**Kick-off: six-axis arc welding robot arm**

Builders of welding cells want an arm for small-part shops that weld seat frames, brackets and exhaust parts in short cycles. They buy on yearly frame contracts and compare offers line by line. We plan 4,000 a year. The arm comes complete with wire feeder and MIG torch. The control cabinet and the welding source stand apart and are not ours.

**What it must do**
- Carry 6 kg at the tool flange, torch included, with its centre of mass up to 80 mm ahead of the flange and 50 mm off its axis.
- Reach 1,440 mm from the slewing axis to the wrist centre, and slew at least 150° each way.
- Turn at 180°/s or more in the three main axes and 380°/s or more in the wrist.
- Return to a seam point within 0.1 mm.
- Weld with 1.2 mm wire at 350 A, 60 % duty.

**Where it works**
- Fixture posts stand 220 mm apart. The front 400 mm of the arm, with torch and cables, must pass between them.
- The cells' floor plates have four M16 anchors on a 260 mm square and two 12 mm dowels 272 mm apart, 100 mm ahead of its centre.
- The cells' hoists and platforms allow 150 kg for the complete arm.
- Supply is 200 V three-phase, 1.5 kW on average.
- Expect spatter, grinding dust and 0 to 45 °C.
- ISO 10218-1 applies. No live welding part may be touchable, and no welding current may pass through the arm's bearings.
- After a weekend without power it must start without being set up again.

**Money and means**
Works cost is to stay under €9,000, without cabinet and welding source. We are a machining and assembly works with a partner foundry. We can cut and harden gears but not grind their teeth, and aluminium can be heat-treated only at the foundry.

**Design reasoning**

**What the load does to each axis**

1. The payload acts √(180² + 50²) = 187 mm from the wrist pivot, with the flange 100 mm ahead of it. That is 6 × 9.81 × 0.187 = 11 N m on the bending axis B and on the forearm roll R. The last axis, T, sees 6 × 9.81 × 0.05 = 2.9 N m.

2. The shoulder axis L is worst with the arm stretched level. With estimated masses (lower arm 18 kg at 0.3 m, elbow 22 at 0.7, feeder 4 at 0.5, upper arm 10 at 1.05, wrist 3 at 1.34, payload 6 at 1.46) it holds about 46 kg m, or 450 N m.

**Getting wire and current to the torch**

3. The torch cable runs inside the arm. Outside, it would need a loop that follows R through ±150°, and the posts leave only 20 mm beside each flank of a 180 mm arm. So R and T are hollow, with a 50 mm clear way, and the wrist hangs in an open fork between them.

4. The feeder sits behind the elbow, in line with R. On the turret it would not load L at all, but the wire would have to be pushed round shoulder and elbow as well. At the elbow it costs L about 4 × 9.81 × 0.5 = 20 N m, and the torch cable is only about 0.85 m long.

5. Five 16 mm² leads carry the current. 350 A at 60 % duty heats like 350 × √0.6 = 271 A, or 54 A a lead. The feeder stands on a 3 mm acetal plate and insulating bushes. Its four foot screws are live and their heads stick out under the shelf, so an acetal cap is pressed over each head and its washer. Phenolic covers, a boot and a jacket enclose the torch's conductors.

**Links and reach**

6. The L axis lies 155 mm forward and 450 mm up. The lower arm is 614 mm long; the wrist centre lies 640 mm ahead of the elbow axis U and 200 mm above it. Reach is 155 + 614 + √(640² + 200²) = 1,439.5 mm.

7. The lower arm stands on one side only. A fork round the 180 mm elbow would need a second cheek and a wider shoulder. The price is twist in the shank, about 45 kg × 9.81 × 0.17 m = 75 N m, which a closed tube takes well. The harness's windows open the shank near both ends, though, and strength and twist there are still to be worked out. The shank is 112 × 70 mm at mid length with 7 mm walls.

8. The moving links are A356 castings, treated to T6. Iron would make each about 2.7 times as heavy, and L has only 150 N m in hand. The base doesn't move and the mass limit leaves room, so it is cast iron, the cheaper choice.

**Six drives**

9. S, L and U get bought cycloidal reducers whose own main bearings carry the links. S is hollow: its motor stands beside the axis and drives a 78-tooth centre gear with a 21-tooth pinion, so the cables rise through a fixed tube of 58 mm bore.

10. A bought reducer with a 50 mm bore would suit R, but the cost aim speaks against it. A small 50:1 strain wave unit drives the hollow shaft through 60 and 100 teeth. Unground teeth need play, so the pinion is a scissor gear. Its five springs give about 95 N each at 22 mm radius: 95 × 5 × 0.022 × 100/60 = 17 N m at the axis, just above the 16 N m that R must hold. That is too close on estimated masses, so stronger springs have to be worked out.

11. The B and T motors lie across the upper arm above the cable way. In the wrist they would add 1.4 kg and block the fork. Belts run down both flanks: on one side to a strain wave set on the pivot, on the other through bevel and spur gears to the hollow flange. Shim foils of 0.05 mm set the bevel mesh.

| Axis | Ratio | Needs, N m | Rated, N m | Motor rpm at axis speed |
|---|---|---|---|---|
| S | 121 | acceleration only | 490 | 4,630 at 230°/s |
| L | 141 | 450 | 600 | 4,700 at 200°/s |
| U | 126 | about 130 | 245 | 4,830 at 230°/s |
| R | 83 | about 16 | 26 | 5,970 at 430°/s |
| B | 80 | about 13 | 16 | 5,730 at 430°/s |
| T | 50 | 2.9 | 6 | 5,250 at 630°/s |

The first three motors may turn at 5,000 rpm, the others at 6,000. The wrist's own weight is in the R and B figures, and R's also holds 3 N m for the upper arm, whose centre of mass is taken as 30 mm off the axis. T needs about 300 rpm more while B moves, which still fits.

**Stopping, and waking up again**

12. Every motor has a spring-closed brake. S and U end on urethane-covered pins and L on two pads, each about 2° past its travel. At L's peak torque a pad takes 1,500 / 0.096 = 15.6 kN on about 500 mm², or 31 MPa. A run into the stop is worse: stretched level at 200°/s, the masses listed for L carry about ½ × 43 × 3.49² = 260 J, while 15.6 kN over all 9 mm of a pad's urethane is only 140 J. The pins fall short too. About S, 155 mm further out, the same masses carry ½ × 58 × 4.01² = 470 J, and those beyond the elbow carry ½ × 8 × 4.01² = 64 J about U; at peak torque the pins' 4 mm of urethane takes only about 40 and 25 J. S, L and U need buffers with a longer stroke, sized for full load and speed and for the motors' spinning rotors, which these sums leave out. That may cost some travel, but S must keep 150° each way.

13. Absolute encoders keep their turn counts from a cell on a small board behind a hatch in the base. Pairs of 5 mm gauge holes restore each zero after a repair.

**Cables that twist**

14. Slewing twists the cables only along the S axis, so both bundles rise straight for as long as the shoulder allows. The harness has 345 mm: 170 / 0.345 = 490°/m, for cores made for 500. The welding cable has 385 mm: 440°/m, for leads made for 450. They start on opposite sides, so they wind equally either way. Past the shoulder the harness loops in a sleeve to the lower arm and again to the elbow.

**How the pieces are made at 4,000 a year**

- Base: sand-cast iron over one core. Turret: sand-cast aluminium, because its ribbed hollow needs a package of cores.
- Lower arm, elbow housing, upper arm and wrist body: gravity dies with sand cores. The volume pays for the dies, and 2 mm of stock is left on most machined faces.
- Belt covers: pressure die-cast with 2.5 mm walls and cast screw holes, so they need no machining.
- R and T gears: hobbed, then induction-hardened. Seal lands and bearing journals are ground.
- Plates and brackets: laser-cut, bent where needed.
- Bought: motors, reducers, bearings, seals, belts, bevel gears, feeder and shock sensor.

**Order of assembly and service**

1. Press the cable tube into the base, set the turret with its reducer on it, then add the S motor.
2. Fit the L drive and the lower arm.
3. Build the elbow with the U and R drives and hang it on the lower arm; add the upper arm.
4. Put the wrist into the fork, then its reducer, gears and motors.
5. Lay the harness while the guide tube is out, because the wrist leads' plugs pass through its space. Then slide in the tube and close hood and covers.
6. Fit the feeder and cap its foot screws, then fit welding cable and torch.

The belts are reached under one cover each, the T input shaft comes out behind a snap ring, and the gas nozzle unscrews by hand.

**Against the brief**

- Payload 6 kg: within every axis's rated torque on estimated masses. B is tightest, and the torch cable's stiffness comes on top; castings and screwed joints are unproven too. To be tested.
- Reach: met to the nearest millimetre, at 1,439.5 mm.
- Slewing: 170° each way as drawn, but open until the new S buffers are sized. At S's peak torque of 1,225 N m, 470 J take 470 / 1,225 = 0.38 rad, or 22°, and only 20° are in hand over the 150° asked. So S must also slow down towards 180°/s, or its reducer be shown to bear a harder stop. Cable life is to be tested, since the twist margin is less than 2 %.
- Speeds: motor speed and ratio allow 200°/s at the slowest main axis against 180, and 430°/s in the wrist against 380. But lifting the stretched arm at 180°/s takes 450 × 3.14 = 1,410 W, and the L motor is rated for 1,300 W; its short-time torque at that speed is to be checked.
- Return within 0.1 mm: to be tested, and the weakest point. The T gears' tooth play alone gives about 0.1 mm at the contact tip, 59 mm off the axis. Programs should approach a seam from one side, which is also how ISO 9283 measures repeatability. From both sides the other axes' play comes on top and 0.1 mm is missed. Buyers have yet to be asked whether one side will do; if not, the drives need less play.
- 1.2 mm wire: met by feeder and contact tip.
- 350 A at 60 %: shock sensor, cable nipple and nozzle insulator are rated for 350 A; heating of the other torch parts and inside the arm is to be tested.
- 220 mm gap: met only with R near zero, at 180 mm over the covers. Rolled, the arm is wider and may not pass. How far it can roll must be worked out and put to the buyers; if they need more, the upper arm has to become slimmer.
- Floor plate: met, with four 18 mm holes for the M16 anchors on a 260 mm square and two 12 mm dowel holes 272 mm apart, 100 mm ahead of its centre.
- Mass: 136 kg estimated against 150; to be weighed.
- Supply: 200 V met. The motors add up to 3.5 kW, so 1.5 kW can hold only as an average; to be tested.
- Spatter, dust and temperature: to be tested.
- ISO 10218-1: missed at the stops. Every axis has a brake, and S, L and U have stops, but all of these are too weak for full speed; R, B and T are limited only by the controller. Assessment is still to come.
- No touchable live part: caps cover the live heads of the feeder's foot screws. Whether its housing covers all other live metal is to be checked.
- No welding current through the bearings: feeder and torch are insulated from the arm; the voltage test is still to come.
- Restart after a weekend: provided for by the cell; to be tested.
- Works cost: not costed; to be added up against €9,000 before release. The iron base and the geared R drive serve it.

**Weak stops on three axes**

The model that follows still has them. It can't be released until S, L and U have their new buffers.

design.py (build123d, millimetres) builds the pieces and their assembly, and ends with product, the parts list, where each made piece names the folder of its shop programs. Its other words: bodies: what moves as one, the first standing still; joins: how the copies of a body hold; joints: a tree, each at 0 in the pose drawn; couples: gears, screws, belts and cables; order: each copy with the way it comes from, and how far; show: about six seconds of the product at work; stands: false if it is held, hung or bolted down; mounted: what a wall, door or bench holds; yearly: how many are made in a year; spec: the ratings, loads, sizes and flows of such a product; drives: what moves each axis; tools: tool points with their payload; harnesses: wires and cables with their ends, holds and runs, cut to length. Part 1 of 5:

FILE: design.py
"""Six-axis hollow-wrist arc welding robot: 6 kg payload, 1440 mm reach, with wire feeder and MIG torch."""
import math
from bisect import bisect
from dataclasses import dataclass
from functools import cache
from itertools import accumulate

from build123d import *


# ---------------------------------------------------------------- axes
# Each link has its own frame: x forward, y to the robot's left, z up.
L_FORWARD, L_HEIGHT = 155, 450
LOWER_ARM, R_RISE, UPPER_ARM, FLANGE_REACH = 614, 200, 640, 100
POSE = dict(S=0, L=-30, U=-30, R=0, B=-78, T=0)
TRAVEL = dict(S=(-170, 170), L=(-90, 155), U=(-85, 150), R=(-150, 150), B=(-135, 90), T=(-210, 210))
SPEED = dict(S=230, L=200, U=230, R=430, B=430, T=630)

BASE = Rot(0, 0, -90)
TURRET = BASE * Rot(0, 0, POSE["S"])
LOWER = TURRET * Pos(L_FORWARD, 0, L_HEIGHT) * Rot(0, POSE["L"], 0)
ELBOW = LOWER * Pos(0, 0, LOWER_ARM) * Rot(0, -POSE["U"], 0)
UPPER = ELBOW * Pos(UPPER_ARM, 0, R_RISE) * Rot(POSE["R"], 0, 0)
WRIST = UPPER * Rot(0, -POSE["B"], 0)
TOOL = WRIST * Pos(FLANGE_REACH, 0, 0) * Rot(POSE["T"], 0, 0)


# ---------------------------------------------------------------- sculpted bodies
def cross_section(x, y0, y1, z0, z1, n, mid, slope):
    """The outline across X at x: y0 to y1 wide at height mid, z0 to z1 high. n: 2 an ellipse, 3 full, 6 nearly square; (above, below) if they differ. Both halves lean in from mid by slope, the draft."""
    y, half, edges = (y0 + y1) / 2, (y1 - y0) / 2, []
    for high, power in zip((z1 - mid, z0 - mid), n if isinstance(n, tuple) else (n, n)):
        lean = min(slope * abs(high), 0.6 * half)
        turns = [k * math.pi / 400 for k in range(401)]
        rise = [abs(math.sin(t)) ** (2 / power) if 0 < k < 400 else 0 for k, t in enumerate(turns)]
        fine = [Vector(x, y + (half - lean * r) * math.copysign(abs(math.cos(t)) ** (2 / power), math.cos(t)), mid + high * r) for t, r in zip(turns, rise)]
        run = [0, *accumulate((b - a).length for a, b in zip(fine, fine[1:]))]
        spots = [(bisect(run, s := run[-1] * k / 12) - 1, s) for k in range(1, 12)]
        points = [fine[0], *(fine[i] + (fine[i + 1] - fine[i]) * ((s - run[i]) / (run[i + 1] - run[i])) for i, s in spots), fine[-1]]
        ways = [Vector(0, -lean, way * high).normalized() * (run[-1] / 12) for way in (1, -1)]
        edges.append(Edge.make_spline(points, ways, parameters=list(range(13)), scale=False))
    return Wire(edges)


def rounded(s, depth, how):
    """Rows that close the end s over depth: a "dome", a barrel about "y" or "z" (which narrows at its tip, for draft), or "flat" with an edge of that radius."""
    x, y0, y1, z0, z1, n, mid = s
    y, out = (y0 + y1) / 2, []
    for f in (0.12, 0.2, 0.3, 0.4, 0.5, 0.6, 0.7, 0.8, 0.87, 0.93, 0.97, 0.99, 1):
        fy, fz = {"dome": (f, f), "y": (1, f), "z": (f, 1 - (1 - f) ** 4 * 1.3), "flat": (1, 1)}[how]
        edge = abs(depth) * (1 - f) * (how == "flat")
        out.append((x + depth * (1 - math.sqrt(1 - f * f)), y + (y0 - y) * fy + edge, y + (y1 - y) * fy - edge, mid + (z0 - mid) * fz + edge, mid + (z1 - mid) * fz - edge, n, mid))
    return out


def even(rows):
    """Rows at even steps, on curves that pass through the given ones and never overshoot them: a loft through uneven sections bulges."""
    flat = [(*r[:5], *(r[5] if isinstance(r[5], tuple) else (r[5], r[5])), r[6]) for r in rows]
    steps = [math.hypot(b[0] - a[0], max(abs(v - u) for u, v in zip(a[1:5], b[1:5]))) for a, b in zip(flat, flat[1:])]
    rates = [[(v - u) / h for u, v in zip(a, b)] for a, b, h in zip(flat, flat[1:], steps)]
    slopes = [rates[0], *([2 * p * q / (p + q) if p * q > 0 else 0 for p, q in zip(a, b)] for a, b in zip(rates, rates[1:])), rates[-1]]
    out, count = [], min(max(round(sum(steps) / 15), 20), 40)
    for i in range(count):
        s, k = i * sum(steps) / (count - 1), 0
        while k < len(steps) - 1 and s > steps[k]:
            s, k = s - steps[k], k + 1
        t, h = s / steps[k], steps[k]
        r = [(1 + 2 * t) * (1 - t) ** 2 * a + t * (1 - t) ** 2 * h * p + t * t * (3 - 2 * t) * b + t * t * (t - 1) * h * q for a, b, p, q in zip(flat[k], flat[k + 1], slopes[k], slopes[k + 1])]
        out.append((*r[:5], (r[5], r[6]), r[7]))
    return out


def laid(rows, wall, start, end, past):
    rows = [(*r[:5], r[5] if len(r) > 5 else 2.5, r[6] if len(r) > 6 else (r[3] + r[4]) / 2) for r in rows]
    if wall:
        slope = lambda k, i: (rows[min(k + 1, len(rows) - 1)][i] - rows[max(k - 1, 0)][i]) / (rows[min(k + 1, len(rows) - 1)][0] - rows[max(k - 1, 0)][0])
        rows = [(r[0], *(r[i] + wall * math.hypot(1, slope(k, i)) * (1 if i % 2 else -1) for i in range(1, 5)), *r[5:]) for k, r in enumerate(rows)]
    for way, how in ((1, start), (-1, end)):
        first, rest = (rows[0], rows[1:]) if way > 0 else (rows[-1], rows[-2::-1])
        first = (first[0] + way * (wall if how else -past * bool(wall)), *first[1:])
        rows = ((rounded(first, way * max(how[0] - wall, 1), how[1]) if how else [first]) + rest)[::way]
    return even(rows)


def body(rows, wall=0.0, start=None, end=None, past=1.0, draft=2.5, at=Plane.XY):
    """A smooth solid along X through rows (x, y0, y1, z0, z1, n, mid); with wall, the room inside it."""
    rows = laid(rows, wall, start, end, past)
    near = [(rows[max(k - 1, 0)], rows[min(k + 1, len(rows) - 1)]) for k in range(len(rows))]
    steep = [min(math.hypot(1, max(abs(b[1] - a[1]), abs(b[2] - a[2])) / (b[0] - a[0])), 4) for a, b in near]
    return Solid.make_loft([at * cross_section(*r, math.tan(math.radians(draft)) * s) for r, s in zip(rows, steep)])


# ---------------------------------------------------------------- work planes and plain features
def top(z, x=0, y=0):
    return Plane((x, y, z), (1, 0, 0), (0, 0, 1))


def under(z, x=0, y=0):
    return Plane((x, y, z), (1, 0, 0), (0, 0, -1))


def right(y, x=0, z=0):
    return Plane((x, y, z), (1, 0, 0), (0, -1, 0))


def left(y, x=0, z=0):
    return Plane((x, y, z), (1, 0, 0), (0, 1, 0))


def front(x, y=0, z=0):
    return Plane((x, y, z), (0, 1, 0), (1, 0, 0))


def rear(x, y=0, z=0):
    return Plane((x, y, z), (0, 1, 0), (-1, 0, 0))


def around(x, r, angle):
    """A plane on a cylinder about x, at an angle from y."""
    return Plane((x, *polar(r, angle)), (1, 0, 0), (0, *polar(1, angle)))


def polar(r, angle):
    return r * math.cos(math.radians(angle)), r * math.sin(math.radians(angle))


def ring(circle, count, start=None):
    """A bolt circle; it straddles x unless it starts elsewhere."""
    return [polar(circle / 2, (180 / count if start is None else start) + 360 * k / count) for k in range(count)]


def grid(w, h, x=0, y=0):
    return [(x + i * w / 2, y + j * h / 2) for i, j in ((1, 1), (-1, 1), (-1, -1), (1, -1))]


def flip(points):
    """The same points, seen from the mating face."""
    return [(u, -v) for u, v in points]


def corners(x0, x1, y0, y1, r):
    return [(x1 - r, y1 - r, r), (x0 + r, y1 - r, r), (x0 + r, y0 + r, r), (x1 - r, y0 + r, r)]


def bends(*points):
    """The circles that round the corners (x, y, r) of a line; its first and last points only give the way."""
    circles = []
    for a, (x, y, r), b in zip(points, points[1:-1], points[2:]):
        u, v = (Vector(*p[:2]).sub(Vector(x, y)).normalized() for p in (a, b))
        centre = Vector(x, y) + (u + v) * (r / abs(u.cross(v).Z))
        circles.append((centre.X, centre.Y, math.copysign(r, v.cross(u).Z)))
    return circles


def closed(*points):
    return bends(points[-1], *points, points[0])


def mirrored(circles):
    """The same contour, seen from behind."""
    return [(u, -v, r) for u, v, r in circles[::-1]]


def contour(circles, inset=0):
    """The face inside a band laid anticlockwise round circles (x, y, r); a negative r is a hollow."""
    circles = [(Vector(x, y), r - inset) for x, y, r in circles]
    normals = [math.atan2((b - a).Y, (b - a).X) - math.acos((ra - rb) / (b - a).length) for (a, ra), (b, rb) in zip(circles, circles[1:] + circles[:1])]
    on = lambda k, angle: circles[k][0] + Vector(math.cos(angle), math.sin(angle)) * circles[k][1]
    edges = []
    for k, (_, r) in enumerate(circles):
        a, b = normals[k - 1], normals[k]
        turn = (b - a) % math.tau if r > 0 else -((a - b) % math.tau)
        edges += [Edge.make_three_point_arc(on(k, a), on(k, a + turn / 2), on(k, b)), Edge.make_line(on(k, b), on((k + 1) % len(circles), b))]
    return Face(Wire(edges))


def pad(circles, plane, height, taper=2, edge=0, inset=0):
    """A contour raised from a plane with draft, its far edge rounded."""
    with BuildPart() as raised:
        extrude(contour(circles, inset), amount=height, dir=(0, 0, 1))
        if taper:
            draft(raised.faces().sort_by(Axis.Z)[1:-1], Plane.XY, taper)
        if edge:
            fillet(raised.faces().sort_by(Axis.Z)[-1].edges(), edge)
    return plane * raised.solid()


def boss(plane, d, height, taper=0, edge=0):
    """A round boss on a plane, with draft, its far edge rounded."""
    tip = d / 2 - height * math.tan(math.radians(taper))
    solid = Solid.make_cone(d / 2, tip, height) if taper else Solid.make_cylinder(d / 2, height)
    return plane * (solid.fillet(edge, [solid.edges().sort_by(Axis.Z)[-1]]) if edge else solid)


def block(x0, x1, y0, y1, z0, z1):
    return Solid.make_box(x1 - x0, y1 - y0, z1 - z0, Plane((x0, y0, z0)))


def spun(points, plane=Plane.XY):
    """A profile of (r, z) revolved about the plane's normal; a third number rounds that corner."""
    face = Face(Wire.make_polygon([(p[0], 0, p[1]) for p in points]))
    for r, z, radius in (p for p in points if len(p) == 3):
        face = face.fillet_2d(radius, [face.vertices().sort_by_distance((r, 0, z))[0]])
    return plane * Solid.revolve(face, 360, Axis.Z)


def both(solid, about):
    """A solid and its mirror image across the parting plane."""
    return solid.fuse(solid.mirror(about))


def blend(solid, radius):
    """Adds a solid to the part, with a fillet where the two meet."""
    add(solid)
    fillet(edges(Select.NEW), radius)


def round_off(radius, *points):
    """Rounds the part's edge nearest to each point, as far as it runs on smoothly."""
    fillet([edges().sort_by_distance(p)[0] for p in points], radius)


def remove(*solids):
    add(list(solids), mode=Mode.SUBTRACT)


# ---------------------------------------------------------------- machined features
# metric size: pitch, clearance hole, ISO 4762 head, key, counterbore
METRIC = {3: (0.5, 3.4, 5.5, 2.5, 6), 4: (0.7, 4.5, 7, 3, 8), 5: (0.8, 5.5, 8.5, 4, 10), 6: (1, 6.6, 10, 5, 11), 8: (1.25, 9, 13, 6, 15), 10: (1.5, 11, 16, 8, 18), 12: (1.75, 13.5, 18, 10, 20)}
CENTRE = ((0, 0),)
DRILL_POINT, JIG_POINT = 140, 118
SLIP, PRESS = 0.03, 0.04  # taken off, or added to, a shaft
TIGHT, SNUG = 0.03, 0.015  # the grip on a large and on a small bearing ring that nothing clamps


@dataclass
class Seat:
    """A round seat, recess or spot face, from above its plane to a depth below it. cored: the hole that is there before."""
    at: Plane
    d: float
    depth: float = 0
    points: tuple = CENTRE
    above: float = 4
    cored: float = 0
    lead: float = 0

    def solids(self):
        r = self.d / 2
        mouth = [(r, -self.lead), (r + self.lead + 0.5, 0.5), (r, 0.5)] if self.lead else []
        tool = spun([(0, -self.depth), (r, -self.depth), *mouth, (r, self.above + 1), (0, self.above + 1)])
        return [self.at * Pos(u, v) * tool for u, v in self.points]


@dataclass
class Holes:
    """Drilled holes. With thread, d is the thread's size and that is its depth; sink is the depth of a screw's counterbore, ream that of an H7 fit."""
    at: Plane
    d: float
    depth: float
    points: tuple = CENTRE
    thread: float = 0
    sink: float = 0
    above: float = 0
    pitch: float = 0
    ream: float = 0
    point: float = DRILL_POINT

    def __post_init__(self):
        self.pitch = self.pitch or (METRIC[self.d][0] if self.thread else 0)
        self.drill = round(self.d - self.pitch - 0.2 * bool(self.ream), 1)
        self.sink_d = next((m[4] for m in METRIC.values() if m[1] == self.d), 0)

    def solids(self):
        r, step = self.drill / 2, self.thread or self.sink or self.ream
        wide = (self.sink_d if self.sink else self.d) / 2
        mouth = [(r, -step)] * (0 < step < self.depth) + [(wide, -step)] * (step > 0)
        tool = spun([(0, -self.depth - r / math.tan(math.radians(self.point / 2))), (r, -self.depth), *mouth, (wide, self.above + 0.2), (0, self.above + 0.2)])
        return [self.at * Pos(u, v) * tool for u, v in self.points]


@dataclass
class Flat:
    """A milled face, w by h about its plane's origin."""
    at: Plane
    w: float
    h: float
    above: float = 4

    def solids(self):
        return [pad(corners(-self.w / 2, self.w / 2, -self.h / 2, self.h / 2, min(self.w / 2 - 1, self.h / 2 - 1, 10)), self.at, self.above + 1, 0)]


@dataclass
class Slit:
    """A saw cut that straddles its plane: from the origin toward -x, and a length along y."""
    at: Plane
    depth: float
    length: float
    width: float

    def solids(self):
        return [self.at * block(-self.depth, 0, -self.length / 2, self.length / 2, -self.width / 2, self.width / 2)]


@dataclass
class Pocket:
    """A milled pocket, w by h about its plane's origin, with corners of radius r; a slot, if r is half of h."""
    at: Plane
    w: float
    h: float
    r: float
    depth: float

    def solids(self):
        u = self.w / 2 - self.r
        outline = corners(-self.w / 2, self.w / 2, -self.h / 2, self.h / 2, self.r) if 2 * self.r < self.h else [(u, 0, self.r), (-u, 0, self.r)]
        return [pad(outline, self.at.offset(-self.depth), self.depth + 0.2, 0)]


def reamed(at, d, depth, points=CENTRE):
    return Holes(at, d, depth + 1, points, ream=depth)


def tapped(at, size, thread, points=CENTRE, **more):
    return Holes(at, size, thread + 2.5 * (more.get("pitch") or METRIC[size][0]), points, thread, **more)


def clear(at, size, depth, points=CENTRE, **more):
    return Holes(at, METRIC[size][1], depth, points, **more)


def machine(cuts):
    for cut in cuts:
        remove(*cut.solids())


@dataclass
class Turned:
    """A turned outline along z from start: steps (diameter, z where it ends) outside and inside. Outer corners are chamfered."""
    start: float
    outside: list
    inside: list = ()
    chamfer: float = 0.4

    def side(self, inner=False):
        steps, points = self.inside if inner else self.outside, []
        for k, (d, end) in enumerate(steps):
            way = -1 if inner else 1
            for z, along, other in ((steps[k - 1][1] if k else self.start, 1, k - 1), (end, -1, k + 1)):
                rise = way * (d - steps[other][0]) / 2 if 0 <= other < len(steps) else self.chamfer
                size = min(self.chamfer, rise) if d else 0
                points += [(d / 2 - way * size, z), (d / 2, z + along * size)][::along] if size > 0 else [(d / 2, z)]
        return [p for p, before in zip(points, [None] + points) if before is None or math.dist(p, before) > 1e-6]

    def sketch(self):
        bore = self.side(inner=True) or [(0, self.start), (0, self.outside[-1][1])]
        if len(bore) > 2:  # a blind bore: the outline runs along the axis only beside the solid end
            bore = [p for k, p in enumerate(bore) if p[0] or k in (0, 1, len(bore) - 2, len(bore) - 1)]
        return Face(Wire.make_polygon([(r, 0, z) for r, z in self.side() + bore[::-1]]))


BACKLASH, T_BACKLASH, BEVEL_BACKLASH = 0.04, 0.02, 0.05  # of the module, on each gear; the T train leaves 0.1 at the wire


def flank(module, teeth, radii, backlash=BACKLASH):
    """Half the angle that a 20 degree involute tooth spans at each radius."""
    base, involute = module * teeth / 2 * math.cos(math.radians(20)), lambda a: math.tan(a) - a
    return [(r, math.degrees((math.pi / 2 - backlash) / teeth + involute(math.radians(20)) - involute(math.acos(min(base / r, 1))))) for r in radii]


def tooth_gaps(module, teeth, z, backlash=BACKLASH):
    """What the hob takes from a blank, as a face at height z; a tooth lies on x."""
    pitch, step = module * teeth / 2, 360 / teeth
    root, tip = pitch - 1.25 * module, pitch + 1.1 * module
    foot = max(root, pitch * math.cos(math.radians(20)))
    side, edges = flank(module, teeth, (foot, pitch, tip), backlash), []
    for middle in (k * step for k in range(teeth)):
        for way in (-1, 1):
            edges.append(Edge.make_three_point_arc(*(polar(r, middle + way * a) for r, a in side)))
            if foot > root:
                edges.append(Edge.make_line(polar(root, middle + way * side[0][1]), polar(foot, middle + way * side[0][1])))
        edges.append(Edge.make_line(polar(tip, middle - side[2][1]), polar(tip, middle + side[2][1])))
        edges.append(Edge.make_line(polar(root, middle + side[0][1]), polar(root, middle + step - side[0][1])))
    return Pos(0, 0, z) * Face(Wire.make_circle(tip + module), [Wire(edges)])


# ---------------------------------------------------------------- bought drives, which the castings are cut to
@dataclass(frozen=True)
class Servo:
    """A 200 V AC servo motor with brake and absolute encoder. Its flange face is z = 0 and its sockets face x."""
    watts: int
    frame: float
    flange: float
    pilot: float
    pilot_height: float
    circle: float
    screw: int
    shaft: float
    shaft_length: float
    collar: float
    stator: float
    brake: float
    encoder: float
    end_screw: int
    key: tuple  # ISO 773: width, length, distance of its middle from the flange
    grams: int


BIG = Servo(1300, 130, 12, 110, 6, 145, 8, 22, 54, 12, 116, 38, 36, 6, (6, 32, 33), 8600)
MEDIUM = Servo(500, 100, 10, 95, 3, 115, 6, 16, 40, 8, 88, 34, 34, 5, (5, 22, 24), 4200)
SMALL = Servo(200, 60, 6, 50, 3, 70, 5, 14, 30, 8, 56, 30, 24, 5, (5, 16, 19), 1400)
TINY = Servo(100, 40, 5, 30, 2.5, 46, 4, 8, 25, 3, 54, 28, 22, 0, (), 700)
SHAFT_FLAT = 0.5  # on a motor shaft without a key


@dataclass(frozen=True)
class Cycloid:
    """A cycloidal reducer with its main bearings and lip seal. The case seats on z = 0 and the carrier faces up."""
    flange_d: float
    flange: float
    body_d: float
    back: float
    length: float
    carrier_d: float
    case_holes: tuple  # circle, count, screw
    carrier_holes: tuple
    motor: Servo
    motor_gap: float
    ratio: float


L_GEAR = Cycloid(183, 22, 150, 22, 48, 130, (168, 16, 8), (100, 9, 10), BIG, 62, 141)
U_GEAR = Cycloid(133, 20, 110, 18, 42, 94, (123, 16, 5), (68, 9, 8), MEDIUM, 52, 126)

# S drive, by height above the floor
S_SEAT, S_CASE, S_FLANGE, S_CASE_TOP = 124, 132, 150, 192
S_FLANGE_D, S_BODY_D, S_CARRIER_D, S_CASE_HOLES, S_CARRIER_HOLES, S_RATIO = 222, 191, 150, ring(208, 8), ring(120, 9), 32.54
S_MODULE, S_WHEEL_TEETH, S_PINION_TEETH, S_TEETH_Z = 2, 78, 21, (206, 222)
S_MOTOR_ANGLE, S_PAD, S_BEARING_Z, S_SEAL_Z, S_TOP, S_TUBE_D = 135, 260, 224, 236, 254, 64
S_MOTOR_AT = polar(S_MODULE * (S_WHEEL_TEETH + S_PINION_TEETH) / 2, S_MOTOR_ANGLE)
S_MOTOR_FACE = Plane(Pos(*S_MOTOR_AT, S_PAD) * Rot(0, 0, S_MOTOR_ANGLE + 90))

# R drive, by the elbow's x
R_MODULE, R_WHEEL_TEETH, R_PINION_TEETH, R_TEETH_X, R_RATIO = 1, 100, 60, (115, 132), 50
R_MOTOR_ANGLE, R_MOTOR_X, R_GEAR_X, R_SEAL_X, R_BEARING_X, R_CAP_X, R_HUB_X = 18, 58, 96, 106, 214, 243, 249
R_MOTOR_Y, R_MOTOR_RISE = polar(R_MODULE * (R_WHEEL_TEETH + R_PINION_TEETH) / 2, R_MOTOR_ANGLE)
R_GEAR_D, R_GEAR_PILOT, R_GEAR_HOLES, R_PINION_HOLES, R_CAP_HOLES = 79, 63, ring(71, 6, 30 - R_MOTOR_ANGLE), ring(27, 6), ring(138, 8)
LEAD_R, LEAD_D, LEAD_BUSH, LEAD_BUSH_R = 32.5, 11, (8, 14, 15), 34  # the bush is shut in between bearing, hub and guide tube
ARM_HOLES, ARM_DOWEL, ARM_DOWEL_AT = ring(68, 8, 90)[1:], (5, 40), [polar(34, -112.5)]
BORE, GUIDE_D = 50, 54  # the clear way through R and T

# bearings and seals: bore, outside, width
S_BEARING, R_BEARING, B_BEARING, T_BEARING = (80, 100, 10), (80, 120, 16), (70, 86, 8), (80, 96, 8)
B_INPUT_BEARING, B_PILOT_BEARING, T_INPUT_BEARING, T_PILOT_BEARING, SIDE_BEARING = (15, 28, 7), (4, 11, 4), (17, 26, 5), (4, 9, 4), (8, 16, 5)
LARGE_SEAL, MIDDLE_SEAL, SMALL_SEAL = (100, 110, 5), (80, 90, 5), (64, 74, 6)

# the B reducer, a size 17 cup set
STRAIN_WAVE_CUP_OD = 60  # circular spline outer diameter, h7
STRAIN_WAVE_CUP_W = 6.5  # circular spline width
STRAIN_WAVE_CUP_PCD = 54  # its bolt circle
STRAIN_WAVE_CUP_N = 12  # its screws, class 12.9; some makers drill 16 from size 17 up
STRAIN_WAVE_CUP_HOLE = 3.5  # its screw holes
STRAIN_WAVE_CUP_L = 32.5  # length over all
STRAIN_WAVE_CUP_PD = 43.18  # pitch diameter of the teeth
STRAIN_WAVE_CUP_BOSS = 27.2  # output boss diameter
STRAIN_WAVE_CUP_BORE = 11  # output boss bore, H7
STRAIN_WAVE_CUP_BPCD = 19  # output bolt circle
STRAIN_WAVE_CUP_BN = 6  # output screws
STRAIN_WAVE_CUP_BHOLE = 3.5  # output screw holes
STRAIN_WAVE_CUP_P = 4.6  # how far the input hub stands above the circular spline
STRAIN_WAVE_CUP_HUB = 18.8  # input hub diameter
STRAIN_WAVE_CUP_SHAFT = 8  # motor shaft bore, H7
STRAIN_WAVE_CUP_KEY = 0  # keyway width; 0: held by set screws alone
STRAIN_WAVE_CUP_KH = 0  # keyway depth in the hub
STRAIN_WAVE_CUP_SET = 3  # set screws in the hub, two at 90 degrees

# B and T drives, by the distance from the arm's middle plane and along the tool axis
BELT_PITCH, BELT_WIDTH, BELT_Y, MOTOR_Y, MOTOR_Z, B_RATIO = 3, 6, 81, 56, 67, 50
BELTS = dict(B=(20, 32, 214), T=(16, 68, 268))  # teeth of motor pulley, driven pulley and belt
T_MODULE, T_WHEEL_TEETH, T_PINION_TEETH, T_TEETH_X, BEVEL_TEETH = 0.8, 100, 17, (66, 73), (20, 40)
SIDE_Y = -T_MODULE * (T_WHEEL_TEETH + T_PINION_TEETH) / 2
SIDE_BEARINGS_X, T_SEAL_X, T_BEARING_X, T_CAP_X, T_CAP_D = (27, 59), 58, 74, 76, 118
B_BEARING_Y, FLEXSPLINE_Y, SPLINE_Y, TRUNNION_Y, TRUNNION_D, RIGHT_BEARING_Y, BEVEL_ROOM_D = 49, 33.6, 55, 65, 76, 62, 48
BEVEL_FLOOR_Y, PILOT_FLOAT = 32.5, 0.5  # the T pilot bearing floats in a blind seat in this floor, which leaves the ear shut
TRUNNION_HOLES, RETAINER_HOLES, HUB_HOLES, FLEXSPLINE_HOLES, SPLINE_HOLES = ring(85, 6), ring(94, 6), ring(58, 6), ring(STRAIN_WAVE_CUP_BPCD, STRAIN_WAVE_CUP_BN), ring(STRAIN_WAVE_CUP_PCD, STRAIN_WAVE_CUP_N)
BOSS_RING, BOSS_HEIGHT, GRIP_SHIM, PILOT_DEPTH = (STRAIN_WAVE_CUP_BOSS, STRAIN_WAVE_CUP_BORE + 0.4, FLEXSPLINE_HOLES), 3.63, 0.2, 4
FLEXSPLINE_SEAT = FLEXSPLINE_Y - GRIP_SHIM
T_CAP_HOLES, FLANGE_HOLES, SMALL_HOUSING_HOLES = ring(103, 8), ring(70, 12), ring(67, 4, 59)
TOOL_HOLES, SPIGOT_D, TOOL_DOWEL, TOOL_DOWEL_AT = ring(56, 8), 62, (4, 10), [(0, 28)]  # the tool face: 8 x M4 and a pin hole 4 H7 on 56, spigot 62 h7
MOUNT_HOLES = [(-14, -32), (14, -32)]

# Each axis has a pair of reamed zero holes, one in each link, which a setting gauge enters only at the axis's zero
S_ZERO_ANGLE, S_ZERO_R = -51, 143
ZERO_D, S_ZERO, L_ZERO, R_ZERO = 5, [polar(S_ZERO_R, S_ZERO_ANGLE)], [(0, -19)], [(0, -65)]  # the pin of R passes through the seal cap into the elbow
T_ZERO, T_FLANGE_ZERO = [(-70, 0)], [(-25.2, -33.6)]  # the gauge of T is a link with two pins 56 apart, square to the flange's radius
# S and U end on urethane-covered pins, L on pads, each about 2 degrees past its travel
BUFFER_D, BUFFER_LENGTH, BUFFER_STUD, S_BUFFER_R, U_BUFFER_AT = 20, 15, (12, 18), 123, polar(100, -100)
STOP_PAD, PAD_HEIGHT, PAD_PLATE, PAD_HOLES, PAD_Y, L_OVERRUN = (15, 40), 12, 3, [(0, -11), (0, 11)], -35, 2
DOG_R, DOG_ROOT, DOG_ENDS, DOG_DRAFT = 119, 70, (46, -58), 3  # the dog on the lower arm's skirt, whose two ends meet the pads


def lead_notch(plane, depth, at=LEAD_R, d=LEAD_D):
    """The way of the wrist leads. It is open to the bore, so their plugs pass while the guide tube is out."""
    return Pocket(Plane(plane.location * Pos(0, at - d / 2) * Rot(0, 0, 90)), 2 * d, d, d / 2, depth)


def zero_hole(plane, depth, points=CENTRE):
    return Holes(plane, ZERO_D, depth, points, ream=depth, point=JIG_POINT)


def buffer_hole(plane):
    return tapped(plane, BUFFER_STUD[0], BUFFER_STUD[1] + 1)


def grease_port(plane, depth, thread=9):
    return Holes(plane, 10, depth, thread=thread, pitch=1, point=JIG_POINT)


def wrist_port(plane, depth):
    return Holes(plane, 6, depth, thread=8)


def belt_span(axis):
    """The distance between the pulleys at which the belt is taut."""
    small, large, teeth = BELTS[axis]
    span, step = teeth * BELT_PITCH / 2, (large - small) * BELT_PITCH / math.tau
    for _ in range(8):
        lean = math.asin(step / span)
        span = (BELT_PITCH * (teeth - (small + large) / 2) - 2 * step * lean) / (2 * math.cos(lean))
    return span


MOTOR_X = {axis: -math.sqrt(belt_span(axis) ** 2 - MOTOR_Z ** 2) for axis in BELTS}

# ---------------------------------------------------------------- base
STOCK = 2  # left on cast faces that are machined
FOOT, FOOT_HEIGHT, ANCHORS = 300, 16, grid(260, 260)  # four M16 anchors
BASE_DOWELS = [(100, 136), (100, -136)]  # 12 H7, which place the robot in its cell
BASE_D, BASE_TOP, BASE_WALL, BOX_WALL, BASE_DECK = 308, 169, 9, 6, 108
BOX_BACK, BOX_FRONT, BOX_HALF, BOX_TOP, NECK_HALF = -270, -156, 138, 134, 88
PLATE_FACE, PLATE_SIZE = rear(BOX_BACK, 0, 66), (248, 116)
PLATE_HOLES, BASE_TIE = grid(232, 102) + [(0, 51), (0, -51)], under(BASE_DECK - 4, -124)
LUG, LOCK_WASHER = 0.8, (5.3, 10, 0.6)  # the earth lug and its DIN 6798 washer
BASE_EARTH, SITE_EARTH = under(BASE_DECK - 4, -84, 84), (-98, 138)
S_DRAIN_ANGLE, S_DRAIN_R, S_DRAIN_Z = 80, 60, 116  # the old grease leaves through the reducer's carrier and the deck
S_DRAIN, S_OUTLET = [polar(S_DRAIN_R, S_DRAIN_ANGLE)], Plane(Rot(0, 0, S_DRAIN_ANGLE) * front(151, 0, S_DRAIN_Z).location)


@cache
def base_skin():
    with BuildPart() as skin:
        add(boss(top(-STOCK), BASE_D, BASE_TOP + STOCK, 1.5, 2))
        add(pad(corners(BOX_BACK - 6, BOX_FRONT, -BOX_HALF, BOX_HALF, 22), top(-STOCK), BOX_TOP + STOCK, 1.5, 6))
        blend(pad(corners(BOX_BACK + 20, 0, -NECK_HALF, NECK_HALF, 20), top(-STOCK), BOX_TOP - 12, edge=8), 4)
        add(pad(corners(-FOOT / 2, FOOT / 2, -FOOT / 2, FOOT / 2, 16), top(-STOCK), FOOT_HEIGHT + 2 * STOCK, edge=3))
        split(bisect_by=PLATE_FACE, keep=Keep.BOTTOM)
    return skin.part


@cache
def base_rooms():
    """The cable room under the deck, with the window for the sockets, and the well round the S reducer."""
    w, floor = BOX_WALL, top(-STOCK)
    with BuildPart() as room:
        add(boss(floor, BASE_D - 2 * BASE_WALL, BASE_DECK, 1.5, 10))
        add(pad(corners(BOX_BACK + 30, 0, w - NECK_HALF, NECK_HALF - w, 14), floor, BOX_TOP - 19, edge=5))
        add(pad(corners(BOX_BACK + 10, BOX_FRONT - w, w - BOX_HALF, BOX_HALF - w, 16), floor, BOX_TOP + STOCK - w, 1.5, 4))
        remove(boss(top(BASE_DECK - STOCK), BASE_D - 2 * BASE_WALL, 20), *(boss(face.offset(-6), 24, 6 + STOCK, 10) for face in (BASE_TIE, BASE_EARTH)))
        add(pad(corners(-110, 110, -45, 45, 4), PLATE_FACE.offset(-20), 50, 0))
    well = spun([(0, S_SEAT + 3), (BASE_D / 2 - 10, S_SEAT + 3, 5), (BASE_D / 2 - 10, BASE_TOP), (BASE_D / 2 - 13, BASE_TOP + 20), (0, BASE_TOP + 20)])
    well -= pad(corners(-BASE_D / 2, 8 - S_BUFFER_R, -8, 8, 4), top(S_SEAT), BASE_TOP - S_SEAT - 0.5, 1.5, 2)  # the stop of the S axis
    well -= boss(top(S_SEAT, *S_ZERO[0]), 16, BASE_TOP - S_SEAT, 1.5)
    return [room.part.fuse(well, boss(top(BASE_DECK - 10), S_TUBE_D - 6, 40))]


BASE_CUTS = [Flat(under(0, -60), 450, 320, 7), Seat(under(BASE_DECK), 160, cored=56), clear(under(BASE_DECK), 10, 22, flip(S_CARRIER_HOLES)),
             Seat(top(S_SEAT + 3), S_CARRIER_D, 3, cored=56, above=1, lead=0.5), Seat(top(S_SEAT), S_TUBE_D, 20, cored=56, above=0, lead=0.5),
             Seat(top(FOOT_HEIGHT), 32, points=ANCHORS), Holes(under(0), 18, 22, ANCHORS), reamed(under(0), 12, 21, BASE_DOWELS),
             Holes(top(S_SEAT), 8, S_SEAT - S_DRAIN_Z, S_DRAIN), reamed(top(BASE_TOP), ZERO_D, 10, S_ZERO),
             Seat(BASE_TIE, 20), tapped(BASE_TIE, 5, 9), Seat(BASE_EARTH, 20), tapped(BASE_EARTH, 5, 9),
             Seat(top(FOOT_HEIGHT, *SITE_EARTH), 20), tapped(under(0, *SITE_EARTH), 8, FOOT_HEIGHT + 5)]
BASE_DRAINS = ring(236, 8)  # let grease and water out of the well
BASE_JIG = [Holes(top(S_SEAT + 3), 6.6, 23, BASE_DRAINS), tapped(PLATE_FACE, 5, 12, PLATE_HOLES)]
BASE_PORTS = [grease_port(S_OUTLET, 89)]


def make_base():
    with BuildPart() as base:
        add(base_skin())
        remove(*base_rooms())
        machine(BASE_JIG + BASE_CUTS + BASE_PORTS)
    return base.part


# ---------------------------------------------------------------- turret
SKIRT_Z, SKIRT_R, SCALLOP_Z, DECK_Z, S_HUB_R = 172, 160, 214, 250, 114
SHOULDER_RIGHT, SHOULDER_R = -8, 108
SHOULDER_LEFT = SHOULDER_RIGHT + L_GEAR.motor_gap
UPRIGHT = Plane((0, 0, 0), (0, 0, 1), (0, 1, 0))  # rows run up z and give x, then y
COLUMN_ROWS = [(z, x0, x1, y0, y1, (7, n), 28) for z, x0, x1, y0, y1, n in (  # the tub cuts off their front, so that the column's nose runs on into the skirt
    (DECK_Z - 10, 50, 236, -82, 102, 2.1), (255, 51, 240, -52, 88, 2.3), (272, 51, 246, -33, 75, 2.7), (295, 51, 258, -18, 63, 3.4),
    (325, 51, 276, -9, 53, 4.6), (360, 51, 296, -5, 48, 6), (400, 52, 310, -5, 47, 7), (L_HEIGHT - 10, 54, 316, -4, 46, 7))]
TUB = Plane((0, 0, 0), (0, 0, 1), (*polar(1, -37), 0))  # rows run up z; the tub is oval, and reaches furthest to the front left and the rear right
TUB_ROWS = [(z, -front_left, rear_right, -rear_left, front_right, n, 0) for z, front_left, rear_right, rear_left, front_right, n in (
    (SKIRT_Z - STOCK, 166, SKIRT_R, SKIRT_R, SKIRT_R, 2), (182, 188, 175, 171, 161, 2), (202, 205, 194, 184, 162, 2.05), (DECK_Z, 219, 218, 200, 167, 2.15),
    (300, 231, 225, 208, 194, 2.15), (350, 241, 226, 212, 226, 2.15), (400, 249, 227, 214, 246, 2.15), (L_HEIGHT, 255, 228, 215, 251, 2.15))]
TUB_WALL, GUARD_WALL, COLUMN_WALL, RIB_WALL, TUB_RIBS = 8, 13, 10, 6, (90, 180, 225, 270)
COLUMN_RIBS = (-22.5, 0, 22.5, 45)  # as thick as the column's wall, whose moment they lead into the hub
GUARD_RIM, GUARD_RAMP = Plane((0, 0, 306), z_dir=(-0.15, -0.04, 1)), Plane((-25, 0, DECK_Z), z_dir=(0.3, 0, 1))
SCALLOP_AT, SCALLOP_D = polar(194, S_ZERO_ANGLE), 130  # in the edge of the ledge, down to the S zero hole
L_FACE, L_MOTOR_FACE = right(SHOULDER_RIGHT, L_FORWARD, L_HEIGHT), left(SHOULDER_LEFT, L_FORWARD, L_HEIGHT)
L_LUG, L_ZERO_TURN = Pos(L_FORWARD, 0, L_HEIGHT) * Rot(0, -30, 0), Rot(0, -42, 0)
# A block overhangs the lower arm's skirt. Its ends lie parallel to the dog's as they meet, so that each pad bears with its whole face
STOP_BLOCK_R, STOP_BLOCK_Y = (105.5, 130), (30, -56.5)
L_PAD_FACES = [Plane(Pos(L_FORWARD, PAD_Y, L_HEIGHT) * Rot(0, limit - way * L_OVERRUN, 0) * Pos(DOG_ROOT, 0, end) * Rot(0, way * DOG_DRAFT, 0) * side(way * PAD_HEIGHT, out).location)
               for limit, end, out, way, side in zip(TRAVEL["L"], DOG_ENDS, (32.5, 26), (1, -1), (under, top))]
CLAMP_HOLES = [(-19, 0), (19, 0)]
S_CLAMP_FACE, SHOULDER_TIE = rear(20, -12, 490), rear(40, 32, L_HEIGHT)  # welding cable and harness rise straight to these, and twist over all that length
S_BUFFER_FACE, PINION_FLOOR = under(SKIRT_Z, S_BUFFER_R), 193
DECK_PADS = DECK_Z + 3
LOOP_START = Plane(Pos(12, -104, DECK_PADS) * Rot(0, 0, -15))  # the harness leaves the turret along this plane's x
DECK_CLAMP = Plane(Pos(-12, -154, DECK_PADS) * Rot(0, 0, 90))  # turns the welding cable forward, to lie against the harness's sleeve
POST_FOOT, POST_HOLES, TURRET_TIE = Plane(Pos(-72, -86, DECK_PADS) * Rot(0, 0, 100)), [(-11, 0), (11, 0)], top(DECK_PADS, 16, 112)
S_GREASE, L_GREASE = top(DECK_PADS, -72, -40), left(SHOULDER_LEFT, L_FORWARD, L_HEIGHT + 76)  # M10 x 1


def scallop(wall=0):
    return boss(under(DECK_Z + 2, *SCALLOP_AT), SCALLOP_D + 2 * wall, DECK_Z + 2 - SCALLOP_Z + wall, 3, 8 + wall)


@cache
def turret_skin():
    with BuildPart() as guard:  # the tub's wall above the deck: high under the L motor, low behind the S motor, and down to nothing on the arm's side
        add(block(-290, 290, -290, 290, DECK_Z - 12, L_HEIGHT))
        split(bisect_by=GUARD_RIM, keep=Keep.BOTTOM)
        remove(block(-310, 310, -310, 36, 0, L_HEIGHT).split(GUARD_RAMP))
        with BuildPart(mode=Mode.SUBTRACT) as well:
            add(body(TUB_ROWS[2:-1], GUARD_WALL, draft=0, at=TUB))
            split(bisect_by=top(DECK_Z - 1))
            fillet(well.faces().sort_by(Axis.Z)[0].edges(), 11)
        round_off(120, (-122, -240, 279))
        round_off(4, (0, 190, 330))
    with BuildPart() as stop:
        with BuildSketch(right(STOP_BLOCK_Y[0], L_FORWARD, L_HEIGHT)):
            Circle(STOP_BLOCK_R[1])
            Circle(STOP_BLOCK_R[0], mode=Mode.SUBTRACT)
        extrude(amount=STOP_BLOCK_Y[0] - STOP_BLOCK_Y[1])
        for face in L_PAD_FACES:
            split(bisect_by=face, keep=Keep.BOTTOM)
        fillet(stop.edges(), 2)
    with BuildPart() as skin:
        add([block(-400, 400, -400, 400, 0, DECK_Z), guard.part])
        remove(scallop())
        fillet(skin.edges(Select.NEW), 9)
        add(body(COLUMN_ROWS, draft=0, at=UPRIGHT))
        add(body(TUB_ROWS, draft=0, at=TUB), mode=Mode.INTERSECT)
        round_off(8, (GUARD_RAMP.origin.X, -200, DECK_Z))  # the wall's foot
        round_off(8, (110, -58, DECK_Z), (198, 66, 295))  # the column's foot
        round_off(7, (10, -200, DECK_Z), (-230, 0, 280))  # ledge, nose and rim
        add(spun([(0, -STOCK), (SHOULDER_R, -STOCK), (SHOULDER_R, L_GEAR.motor_gap - 4, 8), (83, L_GEAR.motor_gap - 4),
                  (82, L_GEAR.motor_gap + STOCK), (0, L_GEAR.motor_gap + STOCK)], L_MOTOR_FACE.offset(-L_GEAR.motor_gap)))
        add(pad(corners(-68, 68, -68, 68, 24), S_MOTOR_FACE.offset(-14), 14 + STOCK, edge=2))
        add(boss(top(DECK_Z - 2), 82, S_TOP - DECK_Z + 2, 10, 2))
        blend(L_LUG * pad(corners(-8, 15, 90, 146, 5), right(37), 30, edge=3), 3)  # the lug on top of the shoulder
        add([stop.part, pad(corners(-26, 26, -11, 11, 4), S_CLAMP_FACE.offset(-26), 26, edge=1), boss(SHOULDER_TIE.offset(-10), 17, 10, 10)])
        add(boss(LOOP_START.offset(-8), 40, 8 + STOCK, 5))
        add([pad(outline, face.offset(-8), 8 + STOCK, 5) for outline, face in ((corners(-23, 23, -17, 12, 8), POST_FOOT), (corners(-27, 27, -10, 10, 5), DECK_CLAMP))])
        add([boss(face.offset(-8), 20, 8 + STOCK, 5) for face in (S_GREASE, TURRET_TIE)])
    return skin.part


@cache
def turret_rooms():
    """The S gear room, the L reducer's room, and the ribbed hollow of skirt and column, which is open below"""
    gears = spun([(0, SKIRT_Z - STOCK), (S_BODY_D / 2 - 3, SKIRT_Z - STOCK), (S_BODY_D / 2 - 3, 203), (S_HUB_R - 14, 208, 4), (S_HUB_R - 14, DECK_Z - 12, 6),
                  (60, DECK_Z - 12, 4), (58, S_BEARING_Z), (30, S_BEARING_Z), (30, S_PAD + 6), (0, S_PAD + 6)])
    gears += boss(top(PINION_FLOOR, *S_MOTOR_AT), 60, S_PAD - 16 - PINION_FLOOR, edge=4)
    shoulder = spun([(0, 22), (L_GEAR.body_d / 2 - 3, 22), (L_GEAR.body_d / 2 - 3, -22), (60, -26), (60, -44, 4), (BIG.pilot / 2 - 3, -44), (BIG.pilot / 2 - 3, -84), (0, -84)], L_FACE)
    with BuildPart() as hollow:
        add(block(-300, 300, -300, 300, SKIRT_Z - STOCK, DECK_Z - 10))
        add(body(COLUMN_ROWS[:-2], COLUMN_WALL, draft=0, at=UPRIGHT) - boss(right(100, L_FORWARD, L_HEIGHT), 2 * SHOULDER_R + 4, 200))
        add(body(TUB_ROWS, TUB_WALL, draft=0, at=TUB), mode=Mode.INTERSECT)
        remove(boss(top(0), 2 * S_HUB_R, DECK_Z + 1, edge=8), boss(under(DECK_Z, *S_MOTOR_AT), 76, DECK_Z + 8 - PINION_FLOOR, edge=8), scallop(TUB_WALL))
        remove(*(S_MOTOR_FACE * boss(under(-12, *at), 22, 13, 5, 2) for at in ring(BIG.circle, 4)))
        for angles, wall in ((TUB_RIBS, RIB_WALL), (COLUMN_RIBS, COLUMN_WALL)):
            remove(*(Rot(0, 0, angle) * block(100, 260, -wall / 2, wall / 2, SKIRT_Z + 6, DECK_Z - 2) for angle in angles))
        remove(*(pad([(*at, r), (*(0.8 * v for v in at), r)], top(0), z, 0) for at, r, z in (((S_BUFFER_R, 0), 12, 200), (*S_ZERO, 6.5, SCALLOP_Z - 4))))
    return [gears, shoulder, hollow.part]


TURRET_CUTS = [Seat(under(SKIRT_Z), 2 * SKIRT_R + 28, cored=180), Seat(under(SKIRT_Z), S_BODY_D, 34, cored=180, above=0, lead=1),
               Seat(under(S_BEARING_Z), S_BEARING[1] - TIGHT, S_BEARING[2], cored=56, above=1, lead=0.5), Seat(under(S_SEAL_Z - 2), 94, 2, cored=56, above=0),
               Seat(under(S_SEAL_Z), SMALL_SEAL[1], SMALL_SEAL[2], cored=56, above=0, lead=0.5), tapped(under(SKIRT_Z), 8, 20, S_CASE_HOLES),
               buffer_hole(S_BUFFER_FACE), reamed(under(SKIRT_Z), ZERO_D, 24, S_ZERO), Holes(top(SCALLOP_Z), 6.6, 20, S_ZERO),
               Seat(under(S_SEAL_Z + 6), S_TUBE_D + 3, S_TOP - S_SEAL_Z - 5, cored=56, above=0), Seat(S_MOTOR_FACE, 174), Seat(S_MOTOR_FACE, BIG.pilot, 7, above=0, lead=0.5),
               Seat(S_MOTOR_FACE.offset(-7), 52, 10, above=0), tapped(S_MOTOR_FACE, 8, 16, ring(BIG.circle, 4)),
               Seat(LOOP_START, 44), tapped(LOOP_START, 6, 9), Flat(POST_FOOT, 56, 40), tapped(POST_FOOT, 6, 9, POST_HOLES), Flat(DECK_CLAMP, 60, 26), tapped(DECK_CLAMP, 5, 8, CLAMP_HOLES),
               Seat(S_GREASE, 24), tapped(S_GREASE, 10, 19, pitch=1), Seat(TURRET_TIE, 20), tapped(TURRET_TIE, 5, 8),
               Seat(L_FACE, 209, cored=140), Seat(L_FACE, L_GEAR.body_d, L_GEAR.back + 2, cored=120, above=0, lead=1), tapped(L_FACE, 8, 20, ring(*L_GEAR.case_holes[:2])),
               Seat(L_MOTOR_FACE, 168, cored=100), Seat(L_FACE.offset(-44), BIG.pilot, 21, cored=100, above=1, lead=0.5),
               tapped(L_MOTOR_FACE, 8, 16, ring(BIG.circle, 4)), Holes(L_GREASE, 10, 40, thread=11, pitch=1)]
TURRET_JIG = [*(tapped(face, 4, 8.5, PAD_HOLES) for face in L_PAD_FACES), tapped(S_CLAMP_FACE, 5, 10, CLAMP_HOLES), tapped(SHOULDER_TIE, 5, 9),
              zero_hole(Plane(Pos(L_FORWARD, 0, L_HEIGHT) * L_ZERO_TURN * Pos(0, 0, STOP_BLOCK_R[1])), 26, L_ZERO)]


def make_turret():
    with BuildPart() as turret:
        add(turret_skin())
        remove(*turret_rooms())
        machine(TURRET_CUTS + TURRET_JIG)
    return turret.part


# ---------------------------------------------------------------- lower arm
ALONG_ARM = Plane((0, 0, 0), (0, 0, 1), (-1, 0, 0))  # rows run up z and give y, then the half width
LOWER_ROWS = [(z, y0, y1, -half, half, n, 0) for z, y0, y1, half, n in (
    (-96, -102, -56, 96, 5), (20, -110, -54, 96, 5), (80, -128, -54, 90, 5), (140, -168, -92, 75, 5), (200, -195, -124, 62, 5), (280, -205, -135, 56, 5),
    (400, -208, -140, 54, 5), (470, -201, -136, 56, 5), (540, -178, -114, 65, 4.5), (600, -162, -102, 69, 4), (LOWER_ARM + 69, -156, -102, 69, 4))]
LOWER_WALL = 7
# The wall swells inward where the harness's windows open the shank: row by row, on the windows' side and on the other three
LOWER_SWELLS = [(8, 5)] * 4 + [(0, 0), (3, 1)] + [(9, 3)] * 3
LOWER_CORE_ROWS = [(z, y0 + rim, y1 - rest, x0 + rest, x1 - rest, n, mid) for (z, y0, y1, x0, x1, n, mid), (rim, rest) in zip(LOWER_ROWS[1:-1], LOWER_SWELLS)]
L_SKIRT_D, L_SKIRT_Y, U_SKIRT_D, U_SKIRT_Y, ELBOW_RIGHT = 206, -11, 148, -69, -66
L_HUB, U_HUB = left(SHOULDER_RIGHT - L_GEAR.length), left(ELBOW_RIGHT - U_GEAR.length, 0, LOWER_ARM)
L_HEADS, U_HEADS = right(-72), right(-122, 0, LOWER_ARM)
LOOP_END = Plane((0, -126, 158), (0, 0, 1), (0, -1, 0))  # the harness runs along the x of these two planes
UPPER_LOOP_START = Plane((0, -151, 474), (0, *polar(1, 100)), (0, *polar(1, 190)))  # leans out, to start the loop
CLAMP_FACES = [Plane(right(-200, 14, 203).location * Rot(14, 0, 0)), right(-211, -16, 414)]  # the lower one leans with the arm, and leads the cable in to the sleeve
LABEL_FACE = right(-209, 0, 328)
USER_BOSSES = [front(63, -156, 250), front(59, -160, 420)]
U_ZERO_PAD = front(75, -107, 598)
U_BUFFER_FACE = left(U_SKIRT_Y, U_BUFFER_AT[0], LOWER_ARM + U_BUFFER_AT[1])

@cache
def lower_arm_skin():
    with BuildPart() as skin:
        add(body(LOWER_ROWS, start=(96, "y"), end=(69, "y"), at=ALONG_ARM))
        blend(boss(right(L_SKIRT_Y + STOCK), L_SKIRT_D, 70, edge=3), 3)
        blend(boss(right(U_SKIRT_Y + STOCK, 0, LOWER_ARM), U_SKIRT_D, 56, edge=8), 4)
        dog = Face(Wire.make_polygon([(100, -14), (DOG_R, -15), (DOG_R, -60), (100, -64)]))
        add(Solid.revolve(dog.rotate(Axis.Y, -60), 120, Axis.Y) & pad(corners(-80, 0, *DOG_ENDS[::-1], 2), front(DOG_ROOT), 50, DOG_DRAFT))
        remove(pad([(-26, 31, 2.5), (-46, 31, 2.5)], front(DOG_R - 7), 8, -5))  # the slot near its upper end
        blend(pad([(0, 0, 14), (-U_BUFFER_AT[0], -5, 10), (-U_BUFFER_AT[0], 33, 9)], U_BUFFER_FACE.offset(-74), 74 + STOCK, 2, 4), 3)  # the dog that carries the stop pin of U
        add(pad([(6, 0, 10), (-6, 0, 10)], U_ZERO_PAD.offset(-10), 10, 10, 1.5))
        for face in USER_BOSSES:
            blend(boss(face.offset(-25), 22, 25, 4), 3)
        for face in CLAMP_FACES:
            add(pad([(19, 0, 10), (-face.origin.X, 1, 11), (-19, 0, 10), (-face.origin.X, -1, 11)], face.offset(-16), 16, 5))
        add(pad([(0, 20, 22), (0, -20, 22)], LABEL_FACE.offset(-8), 9 + STOCK, 10) & boss(top(0, 0, LABEL_FACE.origin.Y - STOCK + 300), 600, LOWER_ARM))
    return skin.part


@cache
def lower_arm_rooms():
    """The hollow shank, open to the dished hubs, with a boss for the harness at each end."""
    with BuildPart() as room:
        add(body(LOWER_CORE_ROWS, LOWER_WALL, at=ALONG_ARM) & block(-120, 120, -250, 0, 112, 534))
        add(pad(mirrored([(0, 0, 82), (0, 44, 68)]), left(-230), 230 + L_HEADS.origin.Y - STOCK, 1, 6))
        add(pad(mirrored([(0, 76, 58), (0, 150, 38)]), left(-230), 230 + LOOP_END.origin.Y + 3, 1, 4))
        add(pad(mirrored([(0, LOWER_ARM, 52), (0, LOWER_ARM - 30, 44)]), left(-230), 230 + U_HEADS.origin.Y - STOCK, 1, 5))
        add(pad(mirrored([(0, 580, 40), (0, 480, 38)]), left(-230), 230 + UPPER_LOOP_START.origin.Y + 5, 1, 4))
        for face in (LOOP_END, UPPER_LOOP_START):
            remove(boss(face.offset(-28), 26, 28, 5))
    skirts = [spun([(0, 6), (gear.flange_d / 2 + 2.5, 6, 4), (gear.flange_d / 2 + 2.5, 70), (0, 70)], hub) for gear, hub in ((L_GEAR, L_HUB), (U_GEAR, U_HUB))]
    return [room.part, *skirts]


LOWER_ARM_CUTS = [Seat(left(L_SKIRT_Y), L_SKIRT_D + 6, cored=180), Seat(L_HUB.offset(6), L_GEAR.carrier_d, 6, above=1, lead=1),
                  Seat(left(U_SKIRT_Y, 0, LOWER_ARM), U_SKIRT_D + 6, cored=130), Seat(U_HUB.offset(6), U_GEAR.carrier_d, 6, above=1, lead=1), Seat(U_BUFFER_FACE, 62), buffer_hole(U_BUFFER_FACE),
                  Seat(L_HEADS, 126), Seat(U_HEADS, 88), Flat(LABEL_FACE, 50, 90)]
LOWER_ARM_JIG = [clear(L_HUB, 10, 20, ring(*L_GEAR.carrier_holes[:2])), clear(U_HUB, 8, 18, ring(*U_GEAR.carrier_holes[:2])), tapped(L_HEADS, 10, 19, pitch=1), tapped(U_HEADS, 10, 17, pitch=1),
                 *(tapped(face, 5, 23, CLAMP_HOLES) for face in CLAMP_FACES), *(tapped(face, 6, 16) for face in USER_BOSSES), *(tapped(face, 6, 12) for face in (LOOP_END, UPPER_LOOP_START)),
                 zero_hole(Plane(L_ZERO_TURN * Pos(0, 0, L_SKIRT_D / 2)), 5, L_ZERO), zero_hole(U_ZERO_PAD, 5)]
LOWER_ARM_DATUMS = [Holes(left(y, 0, z), 6.6, 32) for y, z in ((-104, 180), (-128, 462))]  # the fixture's screws go through these


def make_lower_arm():
    with BuildPart() as arm:
        add(lower_arm_skin())
        remove(*lower_arm_rooms())
        machine(LOWER_ARM_DATUMS + LOWER_ARM_CUTS + LOWER_ARM_JIG)
    return arm.part


# ---------------------------------------------------------------- elbow housing and its hood
ELBOW_LEFT, ELBOW_BACK, CHAMBER_FRONT, ELBOW_FRONT, BARREL_D, ELBOW_WALL = 34, 45, 134, 233, 178, 7
BARREL_ROWS = [(x, -half, half, z0, z1, n, 0) for x, half, z0, z1, n in (  # full at the chamber, round at the R bearing
    (10, 90, -74, 94, (3.3, 2.9)), (90, 89, -77, 94, (3.3, 2.9)), (135, 87, -81, 93, (3, 2.7)), (190, 86, -83, 88, 2.25), (290, 83, -85, 82, 2))]
STRUT_ROWS = [(z, x0, x1, y0, y1, (3, 2.6), 0) for z, x0, x1, y0, y1 in (
    (-56, -30, 44, -52, 26), (-38, -40, 73, -55, 29), (0, -40, 112, -55, 32), (45, 10, 160, -50, 38), (90, 46, 201, -52, 47), (130, 52, 231, -58, 55), (180, 54, 262, -58, 58))]
CHAMBER = [(82, 44, 58), (0, -295, 400), (-62, 42.5, 60), (-52, -16.5, 70), (0, 311.5, 400), (82, -28, 58)]  # y and z about the R axis
U_CAM, U_HORN = [(0, 0, 78), (106, 11, 8), (84, 38, -14)], [(6, 66, 10), (-11, 93, 10), (-12, 66, 10)]  # the stop pin meets the one downward and the other upward
COWL_AT, COWL_WAY, COWL_MOUTH = (-141, 130), (0, *polar(1, 62)), -23  # the harness enters through a drop-shaped cowl, half on the housing and half on the hood
COWL_ROWS = [(along, -inboard, outboard, -back, ahead, (2.3, 2.1), 0) for along, inboard, outboard, back, ahead in (
    (-34, 33, 31, 33, 38), (-18, 38, 37, 37, 45), (0, 39, 39, 38, 48), (34, 37, 36, 35, 37), (70, 28, 30, 28, 23), (98, 18, 22, 19, 15), (116, 10, 15, 12, 9))]
HOOD_LENGTH, HOOD_FLANGE, HOOD_INSET, HOOD_WALL = 112, 6, 14.5, 5
HOOD_HOLES = [(-60, 95), (75, 95), (132.5, -25), (75, -79), (-40, -79.5), (-114.5, 42)]
U_FACE, U_MOTOR_FACE = right(ELBOW_RIGHT), left(ELBOW_RIGHT + U_GEAR.motor_gap)
BARREL_FACE, CHAMBER_FACE, R_GEAR_FACE = front(ELBOW_FRONT, 0, R_RISE), rear(ELBOW_BACK, 0, R_RISE), rear(R_GEAR_X, R_MOTOR_Y, R_RISE + R_MOTOR_RISE)
HOOD_FACE, HOOD_BACK = front(ELBOW_BACK, 0, R_RISE), rear(ELBOW_BACK - HOOD_LENGTH, 0, R_RISE)
FEEDER_HOLES = [(-49, 42), (49, 42), (-22, 52), (22, 52)]
UPPER_LOOP_END = Plane((ELBOW_BACK + 30, *COWL_AT), COWL_WAY, (-1, 0, 0))
STRUT_HOLE, STRUT_HOLE_D, CHAMBER_FLOOR, CHAMBER_TIES = right(-47, 92, 85), 24, rear(R_GEAR_X, 0, R_RISE), [(-72, 20), (-42, -64)]
U_LEAD_WAY, LIFTING_EYE = under(116, 80, -88), (124, 307)  # the U motor's leads leave the chamber beside the cowl
SETTING_R = 23  # the screw that holds the scissor gear wound for fitting comes out through the R inlet
U_INLET, R_INLET, R_OUTLET = rear(-79, -32), front(141, R_MOTOR_Y + SETTING_R, R_RISE + R_MOTOR_RISE), Plane(Pos(0, 0, R_RISE) * around(190, 87.7, -24).location)


def cowl(side, wall=0):
    """The housing's half of the cowl (side 1) or the hood's (-1), which draws from just behind their joint."""
    return body(COWL_ROWS[:-1] if wall else COWL_ROWS, wall, draft=3, at=Plane((ELBOW_BACK - 2.5 * side, *COWL_AT), COWL_WAY, (1, 0, 0)))


def cowl_skin(side, stock, slant):
    with BuildPart() as half:
        add(cowl(side))
        split(bisect_by=Plane(Vector(ELBOW_BACK, *COWL_AT) + Vector(COWL_WAY) * COWL_MOUTH, z_dir=Vector(COWL_WAY) - Vector(side * slant, 0, 0)))
        fillet(half.faces().sort_by(Axis((0, 0, 0), COWL_WAY))[0].edges(), 3)
        split(bisect_by=(HOOD_FACE if side > 0 else CHAMBER_FACE).offset(-stock))
    return half.part


@cache
def elbow_skin():
    with BuildPart() as skin:
        add(body(BARREL_ROWS, draft=0, at=top(R_RISE)))
        blend(body(STRUT_ROWS, draft=0, at=UPRIGHT), 28)
        blend(pad(CHAMBER, front(0, 0, R_RISE), CHAMBER_FRONT, 3, 42, -2.4), 6)
        split(bisect_by=BARREL_FACE.offset(STOCK), keep=Keep.BOTTOM)
        fillet(skin.faces().sort_by(Axis.X)[-1].edges(), 5)
        remove(block(-10, ELBOW_BACK - STOCK, -200, 200, 90, 400))
        blend(cowl_skin(1, STOCK, 0.06), 8)
        blend(pad(U_CAM, right(0), STOCK - ELBOW_RIGHT, 1.5, 4) + boss(left(0), 156, ELBOW_LEFT, 2, 3), 5)
        add([pad(U_HORN, right(0), -ELBOW_RIGHT - 2, 1.5, 3), pad(mirrored(U_HORN), left(0), 12, 1.5, 8)])
        blend(both(pad([(*LIFTING_EYE, 17), (100, 282, 8), (162, 280, 8)], right(0), 14, edge=3), Plane.XZ), 3)  # lifting lug
        add(boss(front(100, R_MOTOR_Y, R_RISE + R_MOTOR_RISE), 86, 41, 2, 8))  # over the R pinion
    return skin.part
